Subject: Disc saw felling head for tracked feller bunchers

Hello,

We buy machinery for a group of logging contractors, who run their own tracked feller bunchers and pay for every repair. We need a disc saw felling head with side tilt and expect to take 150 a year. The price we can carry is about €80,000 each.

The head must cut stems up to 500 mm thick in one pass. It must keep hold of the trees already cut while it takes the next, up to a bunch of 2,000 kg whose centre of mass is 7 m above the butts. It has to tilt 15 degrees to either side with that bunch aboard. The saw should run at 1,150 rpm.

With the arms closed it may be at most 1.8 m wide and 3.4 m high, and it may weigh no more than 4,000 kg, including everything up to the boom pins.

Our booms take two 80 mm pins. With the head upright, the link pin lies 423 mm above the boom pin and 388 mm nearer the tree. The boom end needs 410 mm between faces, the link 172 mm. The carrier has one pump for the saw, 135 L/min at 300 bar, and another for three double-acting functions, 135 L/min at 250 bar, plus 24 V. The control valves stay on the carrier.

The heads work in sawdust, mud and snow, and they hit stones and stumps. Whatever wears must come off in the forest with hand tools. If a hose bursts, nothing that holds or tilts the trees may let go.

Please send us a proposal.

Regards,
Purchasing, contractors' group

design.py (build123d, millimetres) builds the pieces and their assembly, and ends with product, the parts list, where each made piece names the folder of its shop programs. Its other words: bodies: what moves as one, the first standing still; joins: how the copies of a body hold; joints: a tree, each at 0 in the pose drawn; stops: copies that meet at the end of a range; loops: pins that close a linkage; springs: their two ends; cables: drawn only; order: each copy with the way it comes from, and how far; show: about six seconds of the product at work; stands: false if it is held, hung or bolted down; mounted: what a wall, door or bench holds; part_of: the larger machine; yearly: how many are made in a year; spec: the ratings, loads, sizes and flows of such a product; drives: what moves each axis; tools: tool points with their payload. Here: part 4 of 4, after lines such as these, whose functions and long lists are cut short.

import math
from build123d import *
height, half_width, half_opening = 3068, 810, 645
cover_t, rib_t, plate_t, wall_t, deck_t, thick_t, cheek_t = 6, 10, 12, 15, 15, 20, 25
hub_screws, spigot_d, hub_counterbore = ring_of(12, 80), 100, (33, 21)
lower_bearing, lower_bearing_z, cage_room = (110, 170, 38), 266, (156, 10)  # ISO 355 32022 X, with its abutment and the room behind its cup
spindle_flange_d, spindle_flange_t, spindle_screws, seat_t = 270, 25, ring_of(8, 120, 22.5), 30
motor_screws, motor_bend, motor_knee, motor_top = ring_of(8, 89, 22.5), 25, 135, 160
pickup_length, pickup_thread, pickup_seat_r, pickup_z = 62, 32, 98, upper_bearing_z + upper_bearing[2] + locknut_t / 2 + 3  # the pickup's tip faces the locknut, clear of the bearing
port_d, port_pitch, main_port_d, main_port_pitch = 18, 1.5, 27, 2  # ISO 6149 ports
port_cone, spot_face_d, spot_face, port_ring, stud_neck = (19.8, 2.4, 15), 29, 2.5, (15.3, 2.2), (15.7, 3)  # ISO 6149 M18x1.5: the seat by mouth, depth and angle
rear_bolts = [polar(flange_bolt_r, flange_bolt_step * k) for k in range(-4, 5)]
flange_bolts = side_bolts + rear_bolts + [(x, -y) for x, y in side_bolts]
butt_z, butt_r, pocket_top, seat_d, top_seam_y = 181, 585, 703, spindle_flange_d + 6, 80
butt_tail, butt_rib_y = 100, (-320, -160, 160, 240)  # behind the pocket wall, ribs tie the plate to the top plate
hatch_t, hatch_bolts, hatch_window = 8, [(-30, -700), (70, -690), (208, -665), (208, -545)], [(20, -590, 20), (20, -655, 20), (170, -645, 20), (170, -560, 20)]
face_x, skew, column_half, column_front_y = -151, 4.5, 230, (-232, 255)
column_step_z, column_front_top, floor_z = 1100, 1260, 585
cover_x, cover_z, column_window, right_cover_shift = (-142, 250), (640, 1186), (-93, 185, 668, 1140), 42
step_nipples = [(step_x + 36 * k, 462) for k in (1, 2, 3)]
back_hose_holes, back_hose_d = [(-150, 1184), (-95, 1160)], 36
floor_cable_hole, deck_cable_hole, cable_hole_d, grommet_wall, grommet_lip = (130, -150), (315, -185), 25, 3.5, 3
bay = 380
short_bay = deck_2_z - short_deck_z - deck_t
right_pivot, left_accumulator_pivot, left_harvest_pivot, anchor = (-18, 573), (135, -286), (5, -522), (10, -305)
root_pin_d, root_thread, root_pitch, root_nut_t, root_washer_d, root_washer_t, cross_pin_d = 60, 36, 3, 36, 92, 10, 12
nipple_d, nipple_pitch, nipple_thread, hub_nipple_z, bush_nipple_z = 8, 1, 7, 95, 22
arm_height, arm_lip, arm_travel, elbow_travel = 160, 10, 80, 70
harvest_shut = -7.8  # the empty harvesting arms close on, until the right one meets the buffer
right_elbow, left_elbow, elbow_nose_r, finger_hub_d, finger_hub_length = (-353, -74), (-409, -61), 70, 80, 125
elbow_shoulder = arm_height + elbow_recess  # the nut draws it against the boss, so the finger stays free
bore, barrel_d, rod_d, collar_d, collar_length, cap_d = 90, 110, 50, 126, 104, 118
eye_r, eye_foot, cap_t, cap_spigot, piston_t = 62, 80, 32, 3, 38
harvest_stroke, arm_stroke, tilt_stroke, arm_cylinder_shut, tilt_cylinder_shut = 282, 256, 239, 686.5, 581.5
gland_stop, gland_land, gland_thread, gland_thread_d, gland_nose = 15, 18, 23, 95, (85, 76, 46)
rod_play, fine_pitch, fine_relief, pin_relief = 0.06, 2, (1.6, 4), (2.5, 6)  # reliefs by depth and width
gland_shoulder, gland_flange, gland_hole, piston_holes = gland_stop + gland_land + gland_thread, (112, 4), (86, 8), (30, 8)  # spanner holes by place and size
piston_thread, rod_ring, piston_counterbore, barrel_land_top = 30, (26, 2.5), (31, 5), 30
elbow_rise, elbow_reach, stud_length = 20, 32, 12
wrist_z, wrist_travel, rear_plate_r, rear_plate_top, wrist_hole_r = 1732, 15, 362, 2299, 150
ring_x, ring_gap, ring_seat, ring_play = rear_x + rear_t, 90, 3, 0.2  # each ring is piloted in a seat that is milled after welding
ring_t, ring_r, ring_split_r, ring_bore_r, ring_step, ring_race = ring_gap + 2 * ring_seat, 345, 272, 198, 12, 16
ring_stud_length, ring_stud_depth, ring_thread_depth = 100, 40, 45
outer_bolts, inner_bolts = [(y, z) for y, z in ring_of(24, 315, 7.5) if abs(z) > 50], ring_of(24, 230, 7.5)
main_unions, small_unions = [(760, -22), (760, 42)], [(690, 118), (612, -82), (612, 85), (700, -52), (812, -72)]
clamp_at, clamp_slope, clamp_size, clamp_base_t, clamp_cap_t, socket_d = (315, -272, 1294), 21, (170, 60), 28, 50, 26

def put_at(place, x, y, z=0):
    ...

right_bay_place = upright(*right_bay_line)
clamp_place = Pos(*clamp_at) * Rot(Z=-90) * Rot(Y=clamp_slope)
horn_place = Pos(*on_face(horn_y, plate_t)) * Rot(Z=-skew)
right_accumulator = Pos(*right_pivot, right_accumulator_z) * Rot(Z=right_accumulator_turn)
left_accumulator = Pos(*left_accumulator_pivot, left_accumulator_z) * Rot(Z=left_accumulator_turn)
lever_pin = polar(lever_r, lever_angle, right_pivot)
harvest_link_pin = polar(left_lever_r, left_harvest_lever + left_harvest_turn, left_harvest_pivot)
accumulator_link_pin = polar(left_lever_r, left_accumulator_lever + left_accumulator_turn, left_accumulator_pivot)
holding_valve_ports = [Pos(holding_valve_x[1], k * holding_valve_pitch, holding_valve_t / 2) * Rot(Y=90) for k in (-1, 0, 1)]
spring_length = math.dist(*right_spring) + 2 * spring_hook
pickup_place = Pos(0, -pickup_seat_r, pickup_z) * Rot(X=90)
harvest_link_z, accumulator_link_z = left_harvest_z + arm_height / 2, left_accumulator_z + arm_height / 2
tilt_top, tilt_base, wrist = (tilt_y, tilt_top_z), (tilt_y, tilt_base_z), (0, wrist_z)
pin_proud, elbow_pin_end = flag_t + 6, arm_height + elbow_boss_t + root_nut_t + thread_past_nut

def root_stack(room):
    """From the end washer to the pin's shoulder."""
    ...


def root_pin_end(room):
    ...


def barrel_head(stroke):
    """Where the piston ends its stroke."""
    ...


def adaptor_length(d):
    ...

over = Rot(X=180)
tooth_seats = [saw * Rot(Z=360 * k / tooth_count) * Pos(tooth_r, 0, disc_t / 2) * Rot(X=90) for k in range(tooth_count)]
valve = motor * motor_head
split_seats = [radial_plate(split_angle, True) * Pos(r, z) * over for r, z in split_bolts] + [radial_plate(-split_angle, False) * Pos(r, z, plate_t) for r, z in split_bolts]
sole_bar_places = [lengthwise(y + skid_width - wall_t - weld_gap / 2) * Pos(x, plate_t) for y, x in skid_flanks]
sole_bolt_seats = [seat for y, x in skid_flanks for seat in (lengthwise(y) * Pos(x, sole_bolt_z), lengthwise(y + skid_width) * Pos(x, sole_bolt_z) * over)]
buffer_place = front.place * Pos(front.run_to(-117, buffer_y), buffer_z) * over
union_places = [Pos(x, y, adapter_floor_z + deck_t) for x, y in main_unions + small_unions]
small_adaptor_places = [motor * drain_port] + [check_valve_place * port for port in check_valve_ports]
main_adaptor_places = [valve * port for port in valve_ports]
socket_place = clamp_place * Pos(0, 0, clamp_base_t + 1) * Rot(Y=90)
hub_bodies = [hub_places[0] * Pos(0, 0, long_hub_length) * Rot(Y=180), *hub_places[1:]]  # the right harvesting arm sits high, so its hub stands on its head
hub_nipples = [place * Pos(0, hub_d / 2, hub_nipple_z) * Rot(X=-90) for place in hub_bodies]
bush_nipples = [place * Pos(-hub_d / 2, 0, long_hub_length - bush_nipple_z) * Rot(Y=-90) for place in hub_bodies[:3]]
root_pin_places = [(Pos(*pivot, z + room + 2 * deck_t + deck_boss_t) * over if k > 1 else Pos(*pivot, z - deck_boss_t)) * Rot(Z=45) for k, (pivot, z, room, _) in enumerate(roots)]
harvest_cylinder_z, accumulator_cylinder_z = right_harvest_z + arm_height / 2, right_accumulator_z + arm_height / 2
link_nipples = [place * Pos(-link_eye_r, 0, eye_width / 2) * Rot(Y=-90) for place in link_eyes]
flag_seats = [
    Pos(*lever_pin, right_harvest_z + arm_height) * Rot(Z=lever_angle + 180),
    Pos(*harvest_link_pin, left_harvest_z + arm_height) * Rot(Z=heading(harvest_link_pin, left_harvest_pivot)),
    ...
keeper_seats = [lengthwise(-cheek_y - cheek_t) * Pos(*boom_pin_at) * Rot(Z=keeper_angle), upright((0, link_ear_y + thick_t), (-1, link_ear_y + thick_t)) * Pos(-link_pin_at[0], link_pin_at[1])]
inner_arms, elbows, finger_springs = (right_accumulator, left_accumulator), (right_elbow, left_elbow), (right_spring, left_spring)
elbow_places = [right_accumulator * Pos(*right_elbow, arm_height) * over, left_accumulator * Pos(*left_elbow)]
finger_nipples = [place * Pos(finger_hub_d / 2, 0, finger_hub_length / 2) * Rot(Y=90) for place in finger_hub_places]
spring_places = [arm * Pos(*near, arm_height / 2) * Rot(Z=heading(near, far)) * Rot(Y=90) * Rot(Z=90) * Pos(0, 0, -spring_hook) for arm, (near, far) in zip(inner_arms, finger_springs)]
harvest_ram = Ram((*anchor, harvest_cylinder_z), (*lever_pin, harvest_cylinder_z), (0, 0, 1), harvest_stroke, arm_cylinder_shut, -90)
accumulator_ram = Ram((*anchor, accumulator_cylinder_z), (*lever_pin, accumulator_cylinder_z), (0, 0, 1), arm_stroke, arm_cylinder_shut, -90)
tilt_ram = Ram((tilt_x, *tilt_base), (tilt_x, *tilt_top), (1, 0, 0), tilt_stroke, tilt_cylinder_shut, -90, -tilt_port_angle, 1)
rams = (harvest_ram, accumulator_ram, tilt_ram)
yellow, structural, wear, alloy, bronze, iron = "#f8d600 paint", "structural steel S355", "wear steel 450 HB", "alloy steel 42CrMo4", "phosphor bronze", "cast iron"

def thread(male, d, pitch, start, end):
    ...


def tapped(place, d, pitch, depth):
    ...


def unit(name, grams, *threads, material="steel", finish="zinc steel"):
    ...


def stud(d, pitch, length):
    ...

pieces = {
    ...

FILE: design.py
    "Main union": unit("bulkhead union M27x2, face seal", 250, stud(main_port_d, main_port_pitch, deck_t)),
    "Small union": unit("bulkhead union M18x1.5, face seal", 85, stud(port_d, port_pitch, deck_t)),
    "Elbow fitting": unit("adjustable stud elbow M18x1.5, ISO 6149, face seal", 130, thread(True, port_d, port_pitch, -stud_neck[1], -stud_length)),
    "Holding valve": unit("dual counterbalance valve for banjo mounting, 350 bar, 100 L/min", 1800, *[tapped(port, port_d, port_pitch, 15) for port in holding_valve_ports], finish=yellow),
    "Banjo bolt": unit("banjo bolt M18x1.5 with seals, ISO 6149", 100, thread(True, port_d, port_pitch, -stud_neck[1], -stud_length)),
    **{name: unit("grease nipple M8x1, DIN 71412", 6, stud(nipple_d, nipple_pitch, nipple_thread)) for name in ("Hub nipple", "Bush nipple", "Step nipple", "Eye nipple", "Link nipple", "Finger nipple")},
    "Angled nipple": unit("grease nipple M8x1, 90 degrees, DIN 71412 C", 9, stud(nipple_d, nipple_pitch, nipple_thread)),
    **{name: unit(f"rubber grommet for a {d} hole in {t} plate", 10, material="rubber NBR", finish="black rubber")
       for name, d, t in (("Hose grommet", back_hose_d, plate_t), ("Floor grommet", cable_hole_d, thick_t), ("Deck grommet", cable_hole_d, deck_t))},
    "Buffer": unit("rubber buffer 108x26 with M12 stud", 380, stud(12, 1.75, 16), material="rubber NR", finish="black rubber"),
    "Rod seal": unit("U-cup rod seal 50x60x8", 8, material="TPU", finish="black rubber"),
    "Wiper": unit("rod wiper 50x58x5, ISO 6195", 4, material="TPU", finish="black rubber"),
    "Piston seal": unit("double-acting piston seal 90x74.5x6.3, PU on an NBR energiser, 400 bar", 14, material="TPU", finish="black rubber"),
    **{name: {**unit(f"guide tape 9.7x1.5, bronze-filled PTFE, cut for a {d}", grams, material="PTFE", finish="#7a5a3a plastic"), "flexible": True}
       for name, d, grams in (("Piston guide ring", f"{bore} bore", 12), ("Rod guide ring", f"{rod_d} rod", 7))},
    "Outer ring": unit("sealed gearless slewing ring bearing 396x690x96", 87000, *[tapped(Pos(x, y) * over, 20, 2.5, ring_thread_depth) for x, y in outer_bolts], finish=yellow),
    "Inner ring": unit("sealed gearless slewing ring bearing 396x690x96", 69000, *[tapped(Pos(x, y, ring_t), 20, 2.5, ring_thread_depth) for x, y in inner_bolts], finish=yellow),
}
pieces["Gland"]["threads"] = [thread(True, gland_thread_d, fine_pitch, gland_stop + gland_land, gland_shoulder - fine_relief[1])]
for name, stroke in (("Harvest barrel", harvest_stroke), ("Arm barrel", arm_stroke), ("Tilt barrel", tilt_stroke)):
    pieces[name]["threads"] = [thread(False, gland_thread_d, fine_pitch, barrel_head(stroke) + barrel_land_top + fine_relief[1], barrel_head(stroke) + gland_shoulder)]
pieces["Piston"]["threads"] = [thread(False, piston_thread, fine_pitch, 0, piston_t - piston_counterbore[1])]
for name, shoulder, end in (("Long root pin", root_stack(bay), root_pin_end(bay)), ("Short root pin", root_stack(short_bay), root_pin_end(short_bay)), ("Elbow pin", elbow_shoulder, elbow_pin_end)):
    pieces[name]["threads"] = [thread(True, root_thread, root_pitch, shoulder + pin_relief[1], end)]
for name in ("Arm rod", "Tilt rod"):
    pieces[name]["threads"] = [thread(True, piston_thread, fine_pitch, 2 - piston_t, -fine_relief[1])]

# The order of assembly, with the joins that each step makes. All welds are MAG fillet or butt welds.
up, down, fore, aft, left, right = (0, 0, 1), (0, 0, -1), (-1, 0, 0), (1, 0, 0), (0, -1, 0), (0, 1, 0)
joins = []


def some(name, *numbers):
    return [f"{name}-{k}" for k in numbers]


def all_of(name, count):
    return some(name, *range(1, count + 1))


def numbered(name):
    return name if name[0] == "@" or name.rpartition("-")[2].isdigit() else name + "-1"


def axis_of(place, sign=1):
    return [round(sign * v, 5) for v in Plane(place).z_dir]


def put(copies, way=None, travel=150, **more):
    copies = [numbered(name) for name in ([copies] if isinstance(copies, str) else copies)]
    return {"put": copies, **({"from": list(way), "travel": travel} if way else {}), **more}


def join(how, copy, *others):
    joins.extend([numbered(copy), numbered(other), how] for other in others)


def weld(copy, way, travel, *to):
    join("weld", copy, *to)
    return put(copy, way, travel)


def press_in(copy, way, travel, *into):
    join("press", copy, *into)
    return put(copy, way, travel)


def group(name, *steps):
    return {"group": name, "steps": list(steps)}


def one_by_one(name, places, travel, sign=1, first=1):
    return [put(f"{name}-{k}", axis_of(place, sign), travel) for k, place in enumerate(places, first)]


def copies_in(*steps):
    return [name for step in steps for name in (copies_in(*step["steps"]) if "group" in step else step["put"]) if name[0] != "@"]


def flagged_pin(name, k):
    """A pin with its flag welded on, pushed home and bolted."""
    way = axis_of(flag_seats[k - 1])
    return [group(f"pin {k}", put(name), weld(f"Flag-{k}", way, 30, name)), put(f"@pin {k}", way, 215), put(f"Flag bolt-{k}", path=[[0, 0, 60], [0, -500, 0]]) if k == 8 else put(f"Flag bolt-{k}", way, 30)]


def deck_group(name, *bosses):
    return group(name.lower(), put(name), *[weld(boss_name, way, 90, name) for boss_name, way in bosses])


def welded_group(name, way, travel, copy, *to):
    join("weld", copy, *to)
    return put("@" + name, way, travel)


horn_aft, horn_rightward = axis_of(horn_place * Rot(Y=90)), axis_of(horn_place * Rot(X=-90))
top_plates = ("Left top plate", "Right top plate")
frame_steps = [
    put("Left top plate"),
    weld("Right top plate", right, 100, "Left top plate"),
    weld("Upper liner bar", down, 50, *top_plates),
    weld("Spindle seat", up, 50, *top_plates),
    weld("Pocket wall", up, 200, *top_plates),
    *[weld(name, down, 100, "Pocket wall", top_plates[y > top_seam_y]) for name, y in zip(all_of("Butt rib", len(butt_rib_y)), butt_rib_y)],
    weld("Butt plate", down, 50, "Pocket wall", *all_of("Butt rib", len(butt_rib_y))),
    weld("Nose plate-1", fore, 50, "Right top plate", "Pocket wall"),
    weld("Nose plate-2", fore, 50, "Left top plate", "Pocket wall"),
    weld("Left side", up, 500, "Left top plate", "Pocket wall"),
    weld("Right side", up, 500, "Right top plate", "Pocket wall"),
    weld("Motor floor", aft, 800, "Left side", "Right side", "Pocket wall"),
    weld("Column front", fore, 50, "Left side", "Right side"),
    weld("Column back", aft, 400, "Left side", "Right side", *top_plates),
    weld("Main gusset-1", up, 400, "Right top plate", "Right side"),
    weld("Main gusset-2", up, 400, "Left top plate", "Left side"),
    weld("Right beam", up, 1100, "Right top plate", "Pocket wall", "Right side"),
    weld("Left beam", up, 1100, "Left top plate", "Pocket wall", "Left side"),
    weld("Rear gusset-1", right, 600, "Right top plate", "Right side"),
    weld("Rear gusset-2", left, 600, "Left top plate", "Left side"),
    weld("Beam rib-1", up, 200, "Left top plate", "Left beam"),
    weld("Beam rib-2", up, 200, "Right top plate", "Right beam"),
    weld("Beam rib-3", up, 200, "Right top plate", "Right beam"),
    weld("Step", left, 100, "Left beam", "Main gusset-2"),
    weld("Tie eye", up, 100, "Left top plate"),
    weld("Front plate", up, 200, "Column front", "Right side"),
    deck_group("Lowest deck", ("Deck boss-5", down), ("Anchor boss-2", up)),
    welded_group("lowest deck", up, 1200, "Lowest deck", "Front plate", "Left side", "Right side", "Column back"),
    group("rear plate", put("Rear plate"), weld("Ear boss", aft, 50, "Rear plate"), weld("Ear post", aft, 100, "Rear plate"), weld("Ear rib", aft, 100, "Rear plate", "Ear post"),
          weld("Rear ear", aft, 50, "Ear post")),
    welded_group("rear plate", aft, 200, "Rear plate", "Lowest deck"),
    deck_group("Short deck", ("Deck boss-7", down), ("Pin boss-10", down)),
    welded_group("short deck", up, 1000, "Short deck", "Front plate", "Rear plate"),
    weld("Left post", left, 300, "Short deck"),
    weld("Right post-1", right, 400, "Lowest deck", "Rear plate"),
    deck_group("Second deck", ("Deck boss-6", up), ("Deck boss-8", up)),
    welded_group("second deck", up, 800, "Second deck", "Front plate", "Rear plate", "Left post", "Right post-1"),
    weld("Left bay wall", up, 800, "Second deck", "Front plate", "Rear plate"),
    weld("Right bay wall", up, 800, "Second deck", "Front plate", "Rear plate"),
    deck_group("Third deck", ("Deck boss-1", down), ("Deck boss-3", down)),
    welded_group("third deck", up, 600, "Third deck", "Front plate", "Rear plate", "Left bay wall", "Right bay wall"),
    weld("Right post-2", right, 400, "Third deck", "Rear plate"),
    deck_group("Anchor lug", ("Pin boss-9", up), ("Anchor web", up), ("Anchor cheek", up)),
    welded_group("anchor lug", up, 400, "Anchor lug", "Front plate", "Rear plate"),
    deck_group("Top deck", ("Deck boss-2", up), ("Deck boss-4", up), ("Anchor boss-1", down)),
    welded_group("top deck", up, 250, "Top deck", "Front plate", "Rear plate", "Right post-2", "Anchor web", "Anchor cheek"),
    weld("Buffer cup", axis_of(buffer_place), 60, "Front plate"),
    weld("Horn left side", up, 200, "Top deck", "Front plate"),
    weld("Horn right side", up, 200, "Top deck", "Front plate"),
    weld("Horn front", [-v for v in horn_aft], 200, "Horn left side", "Horn right side", "Front plate"),
    weld("Horn back", up, 900, "Horn left side", "Horn right side", "Top deck"),
    weld("Fork", up, 50, "Horn left side", "Horn right side", "Horn front"),
    weld("Skirt-1", horn_rightward, 300, "Fork"),
    weld("Skirt-2", [-v for v in horn_rightward], 300, "Fork"),
    weld("Lifting eye", horn_aft, 200, "Horn back"),
]


def side_housing(k, side, way):
    guard, wall, flange, snout = [f"{name}-{k}" for name in ("Side guard", "Side wall", "Side flange", "Snout")]
    bars = [n for n, place in enumerate(sole_bar_places, 1) if (place.position.Y > 0) == (k == 1)]
    return group(f"{side.lower()} housing", put(guard), weld(wall, up, 200, guard), weld(f"Split plate-{k}", up, 200, guard, wall), weld(flange, up, 50, wall, f"Split plate-{k}"),
                 weld(f"Throat plate-{k}", up, 200, guard), weld(snout, fore, 50, guard, wall, f"Throat plate-{k}"), weld(f"Claw lug-{k}", fore, 60, snout),
                 put(f"Claw-{k}", fore, 120), put(some("Claw bolt", 2 * k - 1, 2 * k), way, 60),
                 weld(f"{side} skid side-1", down, 100, guard), weld(f"{side} skid side-2", down, 100, guard), group(f"{side.lower()} sole", put(f"{side} sole"), *[weld(f"Sole bar-{n}", up, 60, f"{side} sole") for n in bars]), put(f"@{side.lower()} sole", down, 120),
                 *[put(f"Sole bolt-{n}", axis_of(sole_bolt_seats[n - 1]), 50) for bar in bars for n in (2 * bar - 1, 2 * bar)])


housing_steps = [
    put("Liner", down, 300),
    group("rear housing", put("Rear guard"), weld("Lower liner bar", up, 50, "Rear guard"), weld("Rear wall", up, 200, "Rear guard"), weld("Split plate-3", up, 200, "Rear guard", "Rear wall"),
          weld("Split plate-4", up, 200, "Rear guard", "Rear wall"), weld("Rear flange", up, 50, "Rear wall", "Split plate-3", "Split plate-4")),
    put("@rear housing", down, 300),
    side_housing(1, "Right", right), put("@right housing", down, 450),
    side_housing(2, "Left", left), put("@left housing", down, 450),
    *[put([f"Flange bolt-{k}" for k, place in enumerate(flange_bolts, 1) if (place in rear_bolts) == (way == aft) and (way == aft or place[1] * way[1] > 0)], path=[[0, 0, -60], [300 * v for v in way]]) for way in (right, aft, left)],
    put(all_of("Flange washer", len(flange_bolts)), up, 40), put(all_of("Flange nut", len(flange_bolts)), up, 40),
    *one_by_one("Split washer", split_seats, 20), *one_by_one("Split bolt", split_seats, 57), *one_by_one("Split nut", split_seats, 30, -1),
    put(all_of("Snout bolt", 4), fore, 40),
]

join("press", "Lower bearing cup", "Spindle housing")
join("press", "Upper bearing cup", "Spindle housing")
join("press", "Upper bearing cone", "Saw shaft")
window_shift = (column_window[0] + column_window[1]) / 2
saw_steps = [
    group("spindle", put("Spindle housing"), put(["Lower bearing cup", "Lower bearing cone"], down, 80), press_in("Shaft seal", down, 40, "Spindle housing"), press_in("Saw shaft", down, 400, "Lower bearing cone"),
          put(["Upper bearing cup", "Upper bearing cone"], up, 160), put("Locknut", up, 130), put("Coupling", up, 100), put("Oil plug-1", left, 30)),
    put("@spindle", down, 520), put(all_of("Spindle screw", len(spindle_screws)), down, 110), put("Port O-ring-7", left, 200), put("Speed pickup", left, 200),
    group("motor flange", put("Motor flange"), press_in("Flange O-ring", down, 20, "Motor flange"), press_in("Pilot O-ring", up, 20, "Motor flange"), put("Oil plug-2", left, 30)),
    put("@motor flange", path=[[0, 0, 100], [window_shift, 0, 0], [0, -500, 0]]), put(all_of("Motor flange screw", len(motor_screws)), path=[[0, 0, 120], [window_shift, 0, 0], [0, -500, 0]]),
    put("Breather", path=[[15, 0, 0], [0, 0, 100], [0, -500, 0]]),
    group("motor", put(["Saw motor", "Motor shaft"]), put("Saw valve", axis_of(valve), 50), put(all_of("Valve screw", 4), axis_of(valve), 90), put(all_of("Main adaptor", 2), aft, 30), put("Small adaptor-1", aft, 30)),
    put("@motor", path=[[0, 0, 80], [window_shift - 8, 0, 0], [0, -600, 0]]),
    *[put(some("Motor bolt", *pair), path=[[0, 0, 60], [0, side * 40, 0], [window_shift + right_cover_shift * (side > 0) / 2, 0, 0], [0, side * 400, 0]]) for pair, side in (((1, 2), 1), ((3, 4), -1))],
]
disc_steps = [
    group("disc", put("Saw disc"), *one_by_one("Tooth", tooth_seats, 30), *one_by_one("Tooth bolt", tooth_seats, 101, -1)),
    put("@disc", down, 100), put(all_of("Hub screw", len(hub_screws)), down, 80),
]


def cylinder(k, barrel_name, rod_name, rod_nipple):
    """The steps that build one cylinder, and the copies of its barrel and of its rod."""
    ram, name, pair = rams[k - 1], lambda piece: f"{piece}-{k}", lambda piece: some(piece, 2 * k - 1, 2 * k)
    out, home, port = list(ram.way), list(-ram.way), axis_of(ram.port_boss)
    (base_bush, rod_bush), (elbow_ring, banjo_ring) = pair("Eye bush"), pair("Port O-ring")
    shell = [put(barrel_name), weld(name("Cylinder cap"), home, 40, barrel_name), weld(name("Base eye"), home, 40, name("Cylinder cap")), weld(name("Barrel collar"), out, 120, barrel_name),
             weld(name("Port boss"), port, 30, barrel_name), press_in(base_bush, ram.pin_axis, 70, name("Base eye")), put(f"Eye nipple-{2 * k - 1}", axis_of(ram.eyes[0] * Rot(Y=-90)), 20)]
    gland = group(f"gland {k}", put(name("Gland")), press_in(name("Gland O-ring"), home, 40, name("Gland")), put(name("Rod seal"), home, 50), put(name("Wiper"), out, 30), put(pair("Rod guide ring"), in_place="opened"))
    plunger = [put(rod_name), weld(name("Rod eye"), out, 40, rod_name), press_in(rod_bush, ram.pin_axis, 70, name("Rod eye")), put(rod_nipple, axis_of(ram.eyes[1] * Rot(Y=-90)), 20)]
    piston = [press_in(name("Rod O-ring"), home, 55, rod_name), put(name("Piston"), home, 60), put([name("Piston seal"), *pair("Piston guide ring")], in_place="opened")]
    fittings = [put(elbow_ring, axis_of(ram.elbow), 10), put(name("Elbow fitting"), axis_of(ram.elbow), 30), put(banjo_ring, port, 10), put(name("Holding valve"), port, 20), put(name("Banjo bolt"), port, 55),
                *one_by_one("Valve adaptor", ram.valve_ports, 20, first=3 * k - 2)]
    steps = group(f"cylinder {k}", *shell, group(f"rod {k}", *plunger, gland, put(f"@gland {k}", home, 450), *piston), put(f"@rod {k}", out, 400), *fittings)
    return steps, copies_in(*shell, gland, *fittings), copies_in(*plunger, *piston)


cylinders = [cylinder(1, "Harvest barrel-1", "Arm rod-1", "Eye nipple-2"), cylinder(2, "Arm barrel-1", "Arm rod-2", "Eye nipple-4"), cylinder(3, "Tilt barrel-1", "Tilt rod-1", "Angled nipple-1")]


def hub_fittings(k, hub_name):
    bushes = [press_in(f"Root bush-{n}", axis_of(hub_bodies[k - 1], sign), 80, hub_name) for n, sign in ((2 * k - 1, -1), (2 * k, 1))]
    nipples = [*one_by_one("Hub nipple", hub_nipples[k - 1:k], 20, first=k), *one_by_one("Bush nipple", bush_nipples[k - 1:k], 20, first=k)]
    return [*bushes, *nipples, put(f"Thrust washer-{2 * k - 1}", down, 10), put(f"Thrust washer-{2 * k}", up, 10)]


def plate_pair(k, hub_name, lower, upper, *between):
    """Two arm plates with their pin bosses on a hub, and what stands between them."""
    return [put(lower), weld(f"Pin boss-{2 * k - 1}", up, 60, lower), weld(hub_name, up, 400, lower), *[weld(name, up, 200, lower) for name in between],
            group(upper.lower(), put(upper), weld(f"Pin boss-{2 * k}", down, 60, upper)), welded_group(upper.lower(), up, 400, upper, hub_name, *between)]


def finger(k, side):
    rib_1, rib_2, face, hub_name, pin = *some(f"{side} finger rib", 1, 2), f"{side} finger face", f"Finger hub-{k}", f"Short spring pin-{k}"
    return group(f"finger {k}", put(rib_1), weld(hub_name, up, 60, rib_1), weld(pin, up, 60, rib_1), weld(rib_2, up, 60, hub_name, pin), weld(face, up, 170, rib_1, rib_2),
                 press_in(f"Eye bush-{9 + 2 * k}", down, 70, hub_name), press_in(f"Eye bush-{10 + 2 * k}", up, 70, hub_name), put(f"Finger nipple-{k}", axis_of(finger_nipples[k - 1]), 15))


def elbow(k, finger_steps):
    arm, way = inner_arms[k - 1], axis_of(elbow_places[k - 1])
    outward = axis_of(arm * Rot(Z=(150, 215)[k - 1]) * Rot(Y=90))
    return [finger_steps, put(f"@finger {k}", outward, 300), put(f"Elbow pin-{k}", [-v for v in way], 240), put(f"Pin nut-{4 + k}", way, 50), put(f"Finger spring-{k}", axis_of(spring_places[k - 1] * Rot(Y=(90, -90)[k - 1])), 200)]


def timing_link(k, name):
    return group(name.lower(), put(name), *[press_in(f"Eye bush-{n}", up, 70, name) for n in (5 + 2 * k, 6 + 2 * k)], *one_by_one("Link nipple", link_nipples[2 * k - 2:2 * k], 20, first=2 * k - 1))


def hang(k, name, way, pin):
    nut_way, end_way, end_boss = axis_of(root_pin_places[k - 1]), axis_of(root_pin_places[k - 1], -1), f"Deck boss-{2 * k - (k < 3)}"
    dowels = some("Washer dowel", 2 * k - 1, 2 * k)
    for dowel in dowels:
        join("press", dowel, f"End washer-{k}", end_boss)
    return [put("@" + name, way, 1400), put(pin, nut_way, 530), put(f"End washer-{k}", end_way, 40), put(dowels, path=[[50 * v for v in end_way], [400 * v for v in way]]),
            press_in(f"Cross pin-{k}", axis_of(root_pin_places[k - 1] * Rot(X=90), 1 if k == 2 else -1), 90, pin), put(f"Nut washer-{k}", nut_way, 60), put(f"Pin nut-{k}", nut_way, 50)]


right_harvest_steps = [*plate_pair(1, "Long hub-1", "Right arm bottom", "Right arm top", "Right arm back", "Right arm face"), weld("Harvest lever foot", down, 200, "Long hub-1", "Right arm bottom"),
                       weld("Lever-2", down, 200, "Long hub-1", "Harvest lever foot"), weld("Lever web-1", down, 70, "Lever-2"), weld("Lever-1", down, 100, "Long hub-1", "Lever web-1"), *hub_fittings(1, "Long hub-1")]
left_harvest_steps = [*plate_pair(2, "Long hub-2", "Left arm bottom", "Left arm top", "Left arm back", "Left arm face"), *hub_fittings(2, "Long hub-2")]
right_inner_steps = [*plate_pair(3, "Long hub-3", "Right inner plate-1", "Right inner plate-2", "Fold stop-1", "Heel bar-1", "Arm web", "Long spring pin-1"), weld("Elbow boss-1", down, 40, "Right inner plate-1"),
                     weld("Accumulator lever foot", up, 200, "Long hub-3", "Right inner plate-2"), weld("Lever-3", up, 200, "Long hub-3", "Accumulator lever foot"), weld("Lever web-2", up, 70, "Lever-3"),
                     weld("Lever-4", up, 100, "Long hub-3", "Lever web-2"), *hub_fittings(3, "Long hub-3")]
left_inner_steps = [*plate_pair(4, "Short hub-1", "Left inner plate-1", "Left inner plate-2", "Fold stop-2", "Heel bar-2", "Long spring pin-2"), weld("Elbow boss-2", up, 40, "Left inner plate-2"), *hub_fittings(4, "Short hub-1")]
fingers, links = [finger(1, "Right"), finger(2, "Left")], [timing_link(1, "Harvest link"), timing_link(2, "Accumulator link")]
pins = {k: flagged_pin(name, k) for k, name in enumerate([*all_of("Arm pin", 4), *all_of("Lever pin", 3), *all_of("Anchor pin", 2), "Tilt pin-1"], 1)}
roots_hung = [hang(1, "right harvesting arm", right, "Long root pin-1"), hang(2, "left harvesting arm", left, "Long root pin-2"), hang(3, "right accumulator arm", right, "Long root pin-3"), hang(4, "left accumulator arm", left, "Short root pin-1")]
arm_steps = [
    cylinders[1][0], put("@cylinder 2", list(accumulator_ram.way), 1100), *pins[9],
    cylinders[0][0], put("@cylinder 1", list(harvest_ram.way), 1100), *pins[8],
    group("left accumulator arm", *left_inner_steps, *elbow(2, fingers[1]), links[1], put("@accumulator link", right, 200), *pins[4]), *roots_hung[3],
    group("right accumulator arm", *right_inner_steps, *elbow(1, fingers[0])), *roots_hung[2], *pins[3], *pins[6],
    group("left harvesting arm", *left_harvest_steps, links[0], put("@harvest link", right, 200), *pins[2]), *roots_hung[1],
    group("right harvesting arm", *right_harvest_steps), *roots_hung[0], *pins[1], *pins[5],
]

adapter_steps = [
    put("Face plate"), weld("Bracket post", fore, 100, "Face plate"), weld("Tilt bracket", fore, 50, "Bracket post"), weld("Adapter floor", aft, 100, "Face plate"), weld("Adapter roof", aft, 100, "Face plate"),
    weld("Cheek-1", right, 100, "Face plate", "Adapter floor", "Adapter roof"), weld("Cheek-2", left, 100, "Face plate", "Adapter floor", "Adapter roof"),
    weld("Boom boss-1", left, 100, "Cheek-1"), weld("Boom boss-2", right, 100, "Cheek-2"), weld("Link ear-1", up, 150, "Face plate", "Adapter roof"), weld("Link ear-2", up, 150, "Face plate", "Adapter roof"),
    weld("Link boss-1", left, 50, "Link ear-1"), weld("Link boss-2", right, 50, "Link ear-2"),
]
adapter_fittings = [
    *[put([f"Ring bolt-{k}" for k, (y, _) in enumerate(inner_bolts, 1) if y * side > 0], path=[[80, 0, 0], [0, -60 * side, 0], [700, 0, 0]]) for side in (1, -1)],
    group("check valve", put("Check valve"), *one_by_one("Small adaptor", small_adaptor_places[1:], 30, first=2)), put("@check valve", down, 100), put(all_of("Check valve bolt", 2), up, 40),
    put(all_of("Main union", 2), up, 60), put(all_of("Small union", len(small_unions)), up, 50),
    *[step for k, name in enumerate(("Boom pin", "Link pin"), 1) for way in [axis_of(keeper_seats[k - 1])]
      for step in (group(name.lower(), put(name), weld(f"Keeper-{k}", way, 40, name)), put("@" + name.lower(), way, 620), put(f"Keeper bolt-{k}", way, 40))],
]
nut_ways = [[[-34, 0, 0], [0, math.copysign(400, y), 0]] if abs(y) > column_half else [[-160, 0, 0], [0, 900, 0]] for y, _ in outer_bolts]
wrist_steps = [group("slewing ring", put(["Outer ring", "Inner ring"]), put(all_of("Ring screw", len(outer_bolts)), fore, 45)), put("@slewing ring", aft, 200),
               *[put(f"{name}-{k}", path=way) for k, way in enumerate(nut_ways, 1) for name in ("Ring washer", "Ring nut")]]

clamp_up = axis_of(clamp_place)

cover_steps = [
    group("socket guard", put("Clamp foot"), weld("Clamp shelf", left, 60, "Clamp foot"), put("Clamp base", clamp_up, 40), put("Sensor socket", clamp_up, 40), put("Clamp cap", clamp_up, 40),
          put(all_of("Clamp bolt", 4), clamp_up, 100), *[put(some("Clamp nut", k), path=[[-14 * v for v in clamp_up], [side * 60, 0, 0]]) for k, side in ((1, -1), (2, 1))],
          put(some("Clamp nut", 3, 4), [-v for v in clamp_up], 25)),
    put("@socket guard", left, 300), put("Foot nut", path=[[-70, 0, 0], [0, -200, 0]]), put("Foot bolt", down, 40),
    put("Left cover", left, 600), put(some("Cover bolt", *range(1, 7)), left, 30), put("Right cover", right, 100), put(some("Cover bolt", *range(7, 13)), right, 30),
    put("Service hatch", up, 60), put(all_of("Hatch bolt", len(hatch_bolts)), up, 30),
]
early_cover_steps = [put(all_of("Hose grommet", 2), aft, 30), put("Floor grommet", up, 40), put("Deck grommet", up, 30),
                     put("Buffer", axis_of(buffer_place), 60), put("Bay cover-1", left, 400), put(some("Bay cover bolt", 1, 2), left, 400),
                     *[put(copies, path=[[30 * v for v in axis_of(right_bay_place)], [0, 450, 0]]) for copies in (some("Bay cover", 2, 3), some("Bay cover bolt", 3, 4, 5, 6))],
                     put(all_of("Step nipple", len(step_nipples)), left, 100)]

order = [*frame_steps, *wrist_steps, *early_cover_steps, *saw_steps, *arm_steps, group("adapter", *adapter_steps), put("@adapter", aft, 300), *adapter_fittings,
         cylinders[2][0], put("@cylinder 3", left, 300), *pins[7], *pins[10], *disc_steps, *housing_steps, *cover_steps]

moving = {
    "saw": [*copies_in(*disc_steps), *[numbered(name) for name in ("Saw shaft", "Coupling", "Locknut", "Lower bearing cone", "Upper bearing cone", "Motor shaft")]],
    "right harvesting arm": copies_in(*right_harvest_steps, *pins[1], *pins[5]),
    "left harvesting arm": copies_in(*left_harvest_steps, *pins[2]),
    "right accumulator arm": [*copies_in(*right_inner_steps, *pins[3], *pins[6]), "Elbow pin-1", "Pin nut-5", "Finger spring-1"],
    "left accumulator arm": [*copies_in(*left_inner_steps, *pins[4]), "Elbow pin-2", "Pin nut-6", "Finger spring-2"],
    "right finger": copies_in(fingers[0]), "left finger": copies_in(fingers[1]),
    "harvest link": copies_in(links[0]), "accumulator link": copies_in(links[1]),
    **{f"{name} {part}": steps[n] for name, steps in zip(("harvest", "accumulator", "tilt"), cylinders) for n, part in ((1, "barrel"), (2, "rod"))},
}
adapter = [*copies_in(*adapter_steps, *adapter_fittings, *pins[7]), "Inner ring-1"]
bodies = {"adapter": adapter, "frame": [name for name in copies_in(*order) if name not in adapter and not any(name in body for body in moving.values())], **moving}


def hinge(name, on, moves, at, axis=up, **more):
    return {"name": name, "type": "hinge", "on": on, "moves": moves, "at": list(at), "axis": list(axis), **more}


def ram_joints(name, ram, on):
    return [hinge(f"{name} barrel", on, f"{name} barrel", ram.base, ram.pin_axis),
            {"name": f"{name} rod", "type": "slide", "on": f"{name} barrel", "moves": f"{name} rod", "at": list(ram.piston.position), "axis": list(ram.way), "range": [-ram.out, ram.stroke - ram.out]}]


def stop(joint, at, *between):
    return {"joint": joint, "at": at, "between": list(between)}


def pin_loop(a, b, at, axis=up):
    return {"between": [a, b], "at": list(at), "axis": list(axis)}


# Supply, all from the carrier, whose cab holds the valves, the controller and the stop circuit (hydraulic enable and door switch):
#   saw pump, 135 L/min at 300 bar: two 25 bore hoses to the saw valve, and a case drain from the motor
#   attachment pump, 135 L/min at 250 bar: a pair of 12 bore hoses to each cylinder's holding valve, the accumulator's pair through the check valve;
#     a steel pipe joins each holding valve to its cylinder's cap, so that no hose holds a load
#   24 V, 20 mA, fused on the carrier: one three-core armoured cable from the socket to the speed pickup
# The carrier's own hoses and cable end at the unions
def hose(d, *through):
    return {"d": d, "finish": "black rubber", "through": [[body, [round(v, 2) for v in point], [round(v, 4) for v in way]] for body, point, way in through]}


def leaving(body, place, length):
    return (body, put_at(place, 0, 0, length), axis_of(place))


def reaching(body, place, length):
    return (body, put_at(place, 0, 0, length), axis_of(place, -1))


def nose(place):
    return place * Pos(0, 0, elbow_rise) * Rot(Y=90)


main_hose_d, hose_d, pipe_d, cable_d = 34, 20, 16, 8
main_nose, small_nose = adaptor_length(main_port_d), adaptor_length(port_d)
cables = [
    *[hose(main_hose_d, leaving("adapter", union, main_nose), ("adapter", (union.position.X, y, 1560), up), ("adapter", (590, y, 1730), fore), ("frame", (405, y, 1730), fore), ("frame", (270, y, 1595), down),
           ("frame", (270, port.position.Y, port.position.Z + 141), down), reaching("frame", port, main_nose))
      for union, port, y in zip(union_places, main_adaptor_places, (-22, 42))],
    hose(hose_d, leaving("adapter", union_places[2], small_nose), ("adapter", (690, 118, 1580), up), ("adapter", (570, 115, 1700), fore), ("frame", (400, 105, 1700), fore), ("frame", (320, 105, 1620), down),
         ("frame", (320, 105, 1200), down), ("frame", (320, 0, 900), down), reaching("frame", small_adaptor_places[0], small_nose)),
    *[hose(hose_d, leaving("adapter", union, small_nose), ("adapter", (612, y, 1680), up), ("adapter", (517, y, 1775), fore), ("frame", (395, y, 1775), fore), ("frame", (305, y, 1865), up),
           ("frame", bend, way), reaching("harvest barrel", port, small_nose))
      for union, port, y, bend, way in zip(union_places[3:5], harvest_ram.valve_ports[::2], (-82, 85), ((225, -135, 2085), (235, -100, 2005)), ((-0.65, 0.1, 0.75), (-0.7, -0.25, 0.65)))],
    hose(hose_d, leaving("adapter", small_adaptor_places[1], small_nose), ("adapter", (735, -68, 1162), (-0.35, 0.9, -0.2)), ("frame", (ring_x - plate_t / 2, *back_hose_holes[1]), fore),
         ("frame", (235, -112, 1240), (-0.65, -0.05, 0.75)), reaching("accumulator barrel", accumulator_ram.valve_ports[2], small_nose)),
    hose(hose_d, leaving("adapter", small_adaptor_places[2], small_nose), ("adapter", (690, -135, 1590), (-0.2, 0.25, 1)), ("adapter", (560, -113, 1700), fore), ("frame", (400, -112, 1700), fore), ("frame", (320, -112, 1620), down),
         ("frame", (230, -125, 1440), (-0.6, 0, -0.8)), reaching("accumulator barrel", accumulator_ram.valve_ports[0], small_nose)),
    hose(hose_d, leaving("adapter", union_places[5], small_nose), ("adapter", (700, -54, 1580), up), ("adapter", (570, -54, 1700), fore), ("frame", (400, -58, 1700), fore), ("frame", (320, -62, 1620), down),
         ("frame", (295, -100, 1275), (0, -0.3, -1)), ("frame", (ring_x - plate_t / 2, *back_hose_holes[0]), aft), ("adapter", (632, -192, 1245), (0.3, -0.5, 0.8)),
         ("adapter", (555, -325, 1480), (-0.2, -0.1, 1)), reaching("tilt barrel", tilt_ram.valve_ports[2], small_nose)),
    hose(hose_d, leaving("adapter", union_places[6], small_nose), ("adapter", (765, -200, 1610), left), ("adapter", (765, -290, 1610), left), ("adapter", (615, -415, 1668), (-0.8, -0.35, 0.5)),
         reaching("tilt barrel", tilt_ram.valve_ports[0], small_nose)),
    *[{**hose(pipe_d, leaving(f"{name} barrel", ram.valve_ports[1], small_nose), reaching(f"{name} barrel", nose(ram.elbow), elbow_reach)), "finish": "blackened steel"}
      for name, ram in zip(("harvest", "accumulator", "tilt"), rams)],
    hose(cable_d, leaving("frame", pickup_place, pickup_length - pickup_thread), ("frame", (60, -185, pickup_z), aft), ("frame", (*floor_cable_hole, floor_z), up), ("frame", (*deck_cable_hole, 1100), up), ("frame", (*deck_cable_hole, 1280), up),
         ("frame", (clamp_at[0], -240, 1332), left), ("frame", put_at(socket_place, 0, 0, 10), axis_of(socket_place))),
]

butt_point = (-400, 80, butt_z + thick_t)

# Drives: 107 cc gives 440 N m at 280 bar and 470 at 300, after 8% of friction. A 90 bore at 250 bar pulls 104 kN and pushes 151, after 5%.
# The arms' lever is 190 to 210 over the first half of their opening and 97 at its end; the wrist's is 415 to 490.
product = {
    "name": "Disc saw felling head with side-tilt wrist",
    "yearly": 150,
    "pieces": pieces,
    "bodies": bodies,
    "joins": joins,
    "joints": [
        hinge("wrist", "adapter", "frame", (ring_x + ring_gap / 2, *wrist), aft, range=[-wrist_travel, wrist_travel]),
        hinge("saw", "frame", "saw", (0, 0, lower_bearing_z), down),
        hinge("harvest", "frame", "right harvesting arm", (*right_pivot, harvest_cylinder_z), down, range=[harvest_shut, arm_travel]),
        hinge("left harvest", "frame", "left harvesting arm", (*left_harvest_pivot, harvest_link_z)),
        hinge("harvest link", "right harvesting arm", "harvest link", (*lever_pin, harvest_link_z)),
        hinge("accumulate", "frame", "right accumulator arm", (*right_pivot, accumulator_cylinder_z), down, range=[0, arm_travel]),
        hinge("left accumulate", "frame", "left accumulator arm", (*left_accumulator_pivot, accumulator_link_z)),
        hinge("accumulator link", "right accumulator arm", "accumulator link", (*lever_pin, accumulator_link_z)),
        # The fingers fold at any angle of their arms, as far as stems and column let them; their whole range is given with the arms open
        hinge("right elbow", "right accumulator arm", "right finger", put_at(right_accumulator, *right_elbow, arm_height / 2), up, range=[0, elbow_travel], after={"accumulate": arm_travel}),
        hinge("left elbow", "left accumulator arm", "left finger", put_at(left_accumulator, *left_elbow, arm_height / 2), down, range=[0, elbow_travel], after={"accumulate": arm_travel}),
        *ram_joints("harvest", harvest_ram, "frame"), *ram_joints("accumulator", accumulator_ram, "frame"), *ram_joints("tilt", tilt_ram, "adapter"),
    ],
    "loops": [
        pin_loop("harvest link", "left harvesting arm", (*harvest_link_pin, harvest_link_z)), pin_loop("accumulator link", "left accumulator arm", (*accumulator_link_pin, accumulator_link_z)),
        pin_loop("harvest rod", "right harvesting arm", harvest_ram.tip), pin_loop("accumulator rod", "right accumulator arm", accumulator_ram.tip), pin_loop("tilt rod", "frame", tilt_ram.tip, aft),
    ],
    "stops": [
        *[stop(f"{side.lower()} elbow", at, f"{side} finger rib-1", other)
          for k, side in ((1, "Right"), (2, "Left")) for at, other in ((0, f"Heel bar-{k}"), (elbow_travel, f"Fold stop-{k}"))],
        stop("harvest", harvest_shut, "Right arm face-1", "Buffer-1"), stop("harvest", arm_travel, "Piston-1", "Cylinder cap-1"),
        stop("accumulate", 0, "Piston-2", "Gland-2"), stop("accumulate", arm_travel, "Piston-2", "Cylinder cap-2"),
        stop("wrist", -wrist_travel, "Piston-3", "Gland-3"), stop("wrist", wrist_travel, "Piston-3", "Cylinder cap-3"),
    ],
    "springs": [{"copy": f"Finger spring-{k}", "from": [f"{side} finger", put_at(place, 0, 0)], "to": [f"{side} accumulator arm", put_at(place, 0, 0, spring_length)]}
                for k, side, place in zip((1, 2), ("right", "left"), spring_places)],
    "drives": [
        {"joint": "saw", "by": ["Saw motor-1", "Motor shaft-1"], "rated": 440, "peak": 470, "speed": 1150 * 6, "brake": False},
        # Each cylinder's brake is the holding valve on its barrel, which shuts in the oil even if a hose bursts
        {"joint": "harvest rod", "by": ["Harvest barrel-1", "Piston-1"], "rated": 104000, "peak": 151000, "speed": 255, "brake": True},
        {"joint": "accumulator rod", "by": ["Arm barrel-1", "Piston-2"], "rated": 104000, "peak": 151000, "speed": 255, "brake": True},
        {"joint": "tilt rod", "by": ["Tilt barrel-1", "Piston-3"], "rated": 104000, "peak": 151000, "speed": 200, "brake": True},
    ],
    "tools": [{"on": "Butt plate-1", "at": list(butt_point), "payload_kg": 2000}],
    "cables": cables,
    "order": order,
    "show": [
        {"move": {"harvest": arm_travel, "saw": 360}, "seconds": 1},
        {"move": {"accumulate": arm_travel, "saw": 720}, "seconds": 1},
        {"move": {"harvest": 20, "saw": 1080}, "seconds": 0.8},
        {"move": {"right elbow": 35, "left elbow": 35, "saw": 1260}, "seconds": 0.4},
        {"move": {"accumulate": 10, "right elbow": 0, "left elbow": 0, "saw": 1620}, "seconds": 0.9},
        {"move": {"wrist": wrist_travel, "saw": 1980}, "seconds": 0.7},
        {"move": {"wrist": -wrist_travel, "saw": 2340}, "seconds": 1.2},
        {"move": {"wrist": 0, "harvest": harvest_shut, "accumulate": 0, "saw": 2700}, "seconds": 0.7},
    ],
    "stands": False,
    "mounted": ["Boom boss-1", "Boom boss-2"],
    "part_of": "tracked feller buncher",
    "spec": {"grams": 3550000, "size": [None, 2 * half_width, height],
             "flows": [{"of": "oil", "bar": 250, "in": put_at(nose(ram.elbow), 0, 0, elbow_reach - 3), "out": put_at(ram.cap, 0, 0, cap_t), "bore": 8} for ram in rams],
             "loads": [{"on": "Butt plate-1", "newtons": 20000, "way": list(down), "at": list(butt_point)}, *[{"in": f"{name} barrel-1", "bar": 250} for name in ("Harvest", "Arm", "Tilt")]]},
}
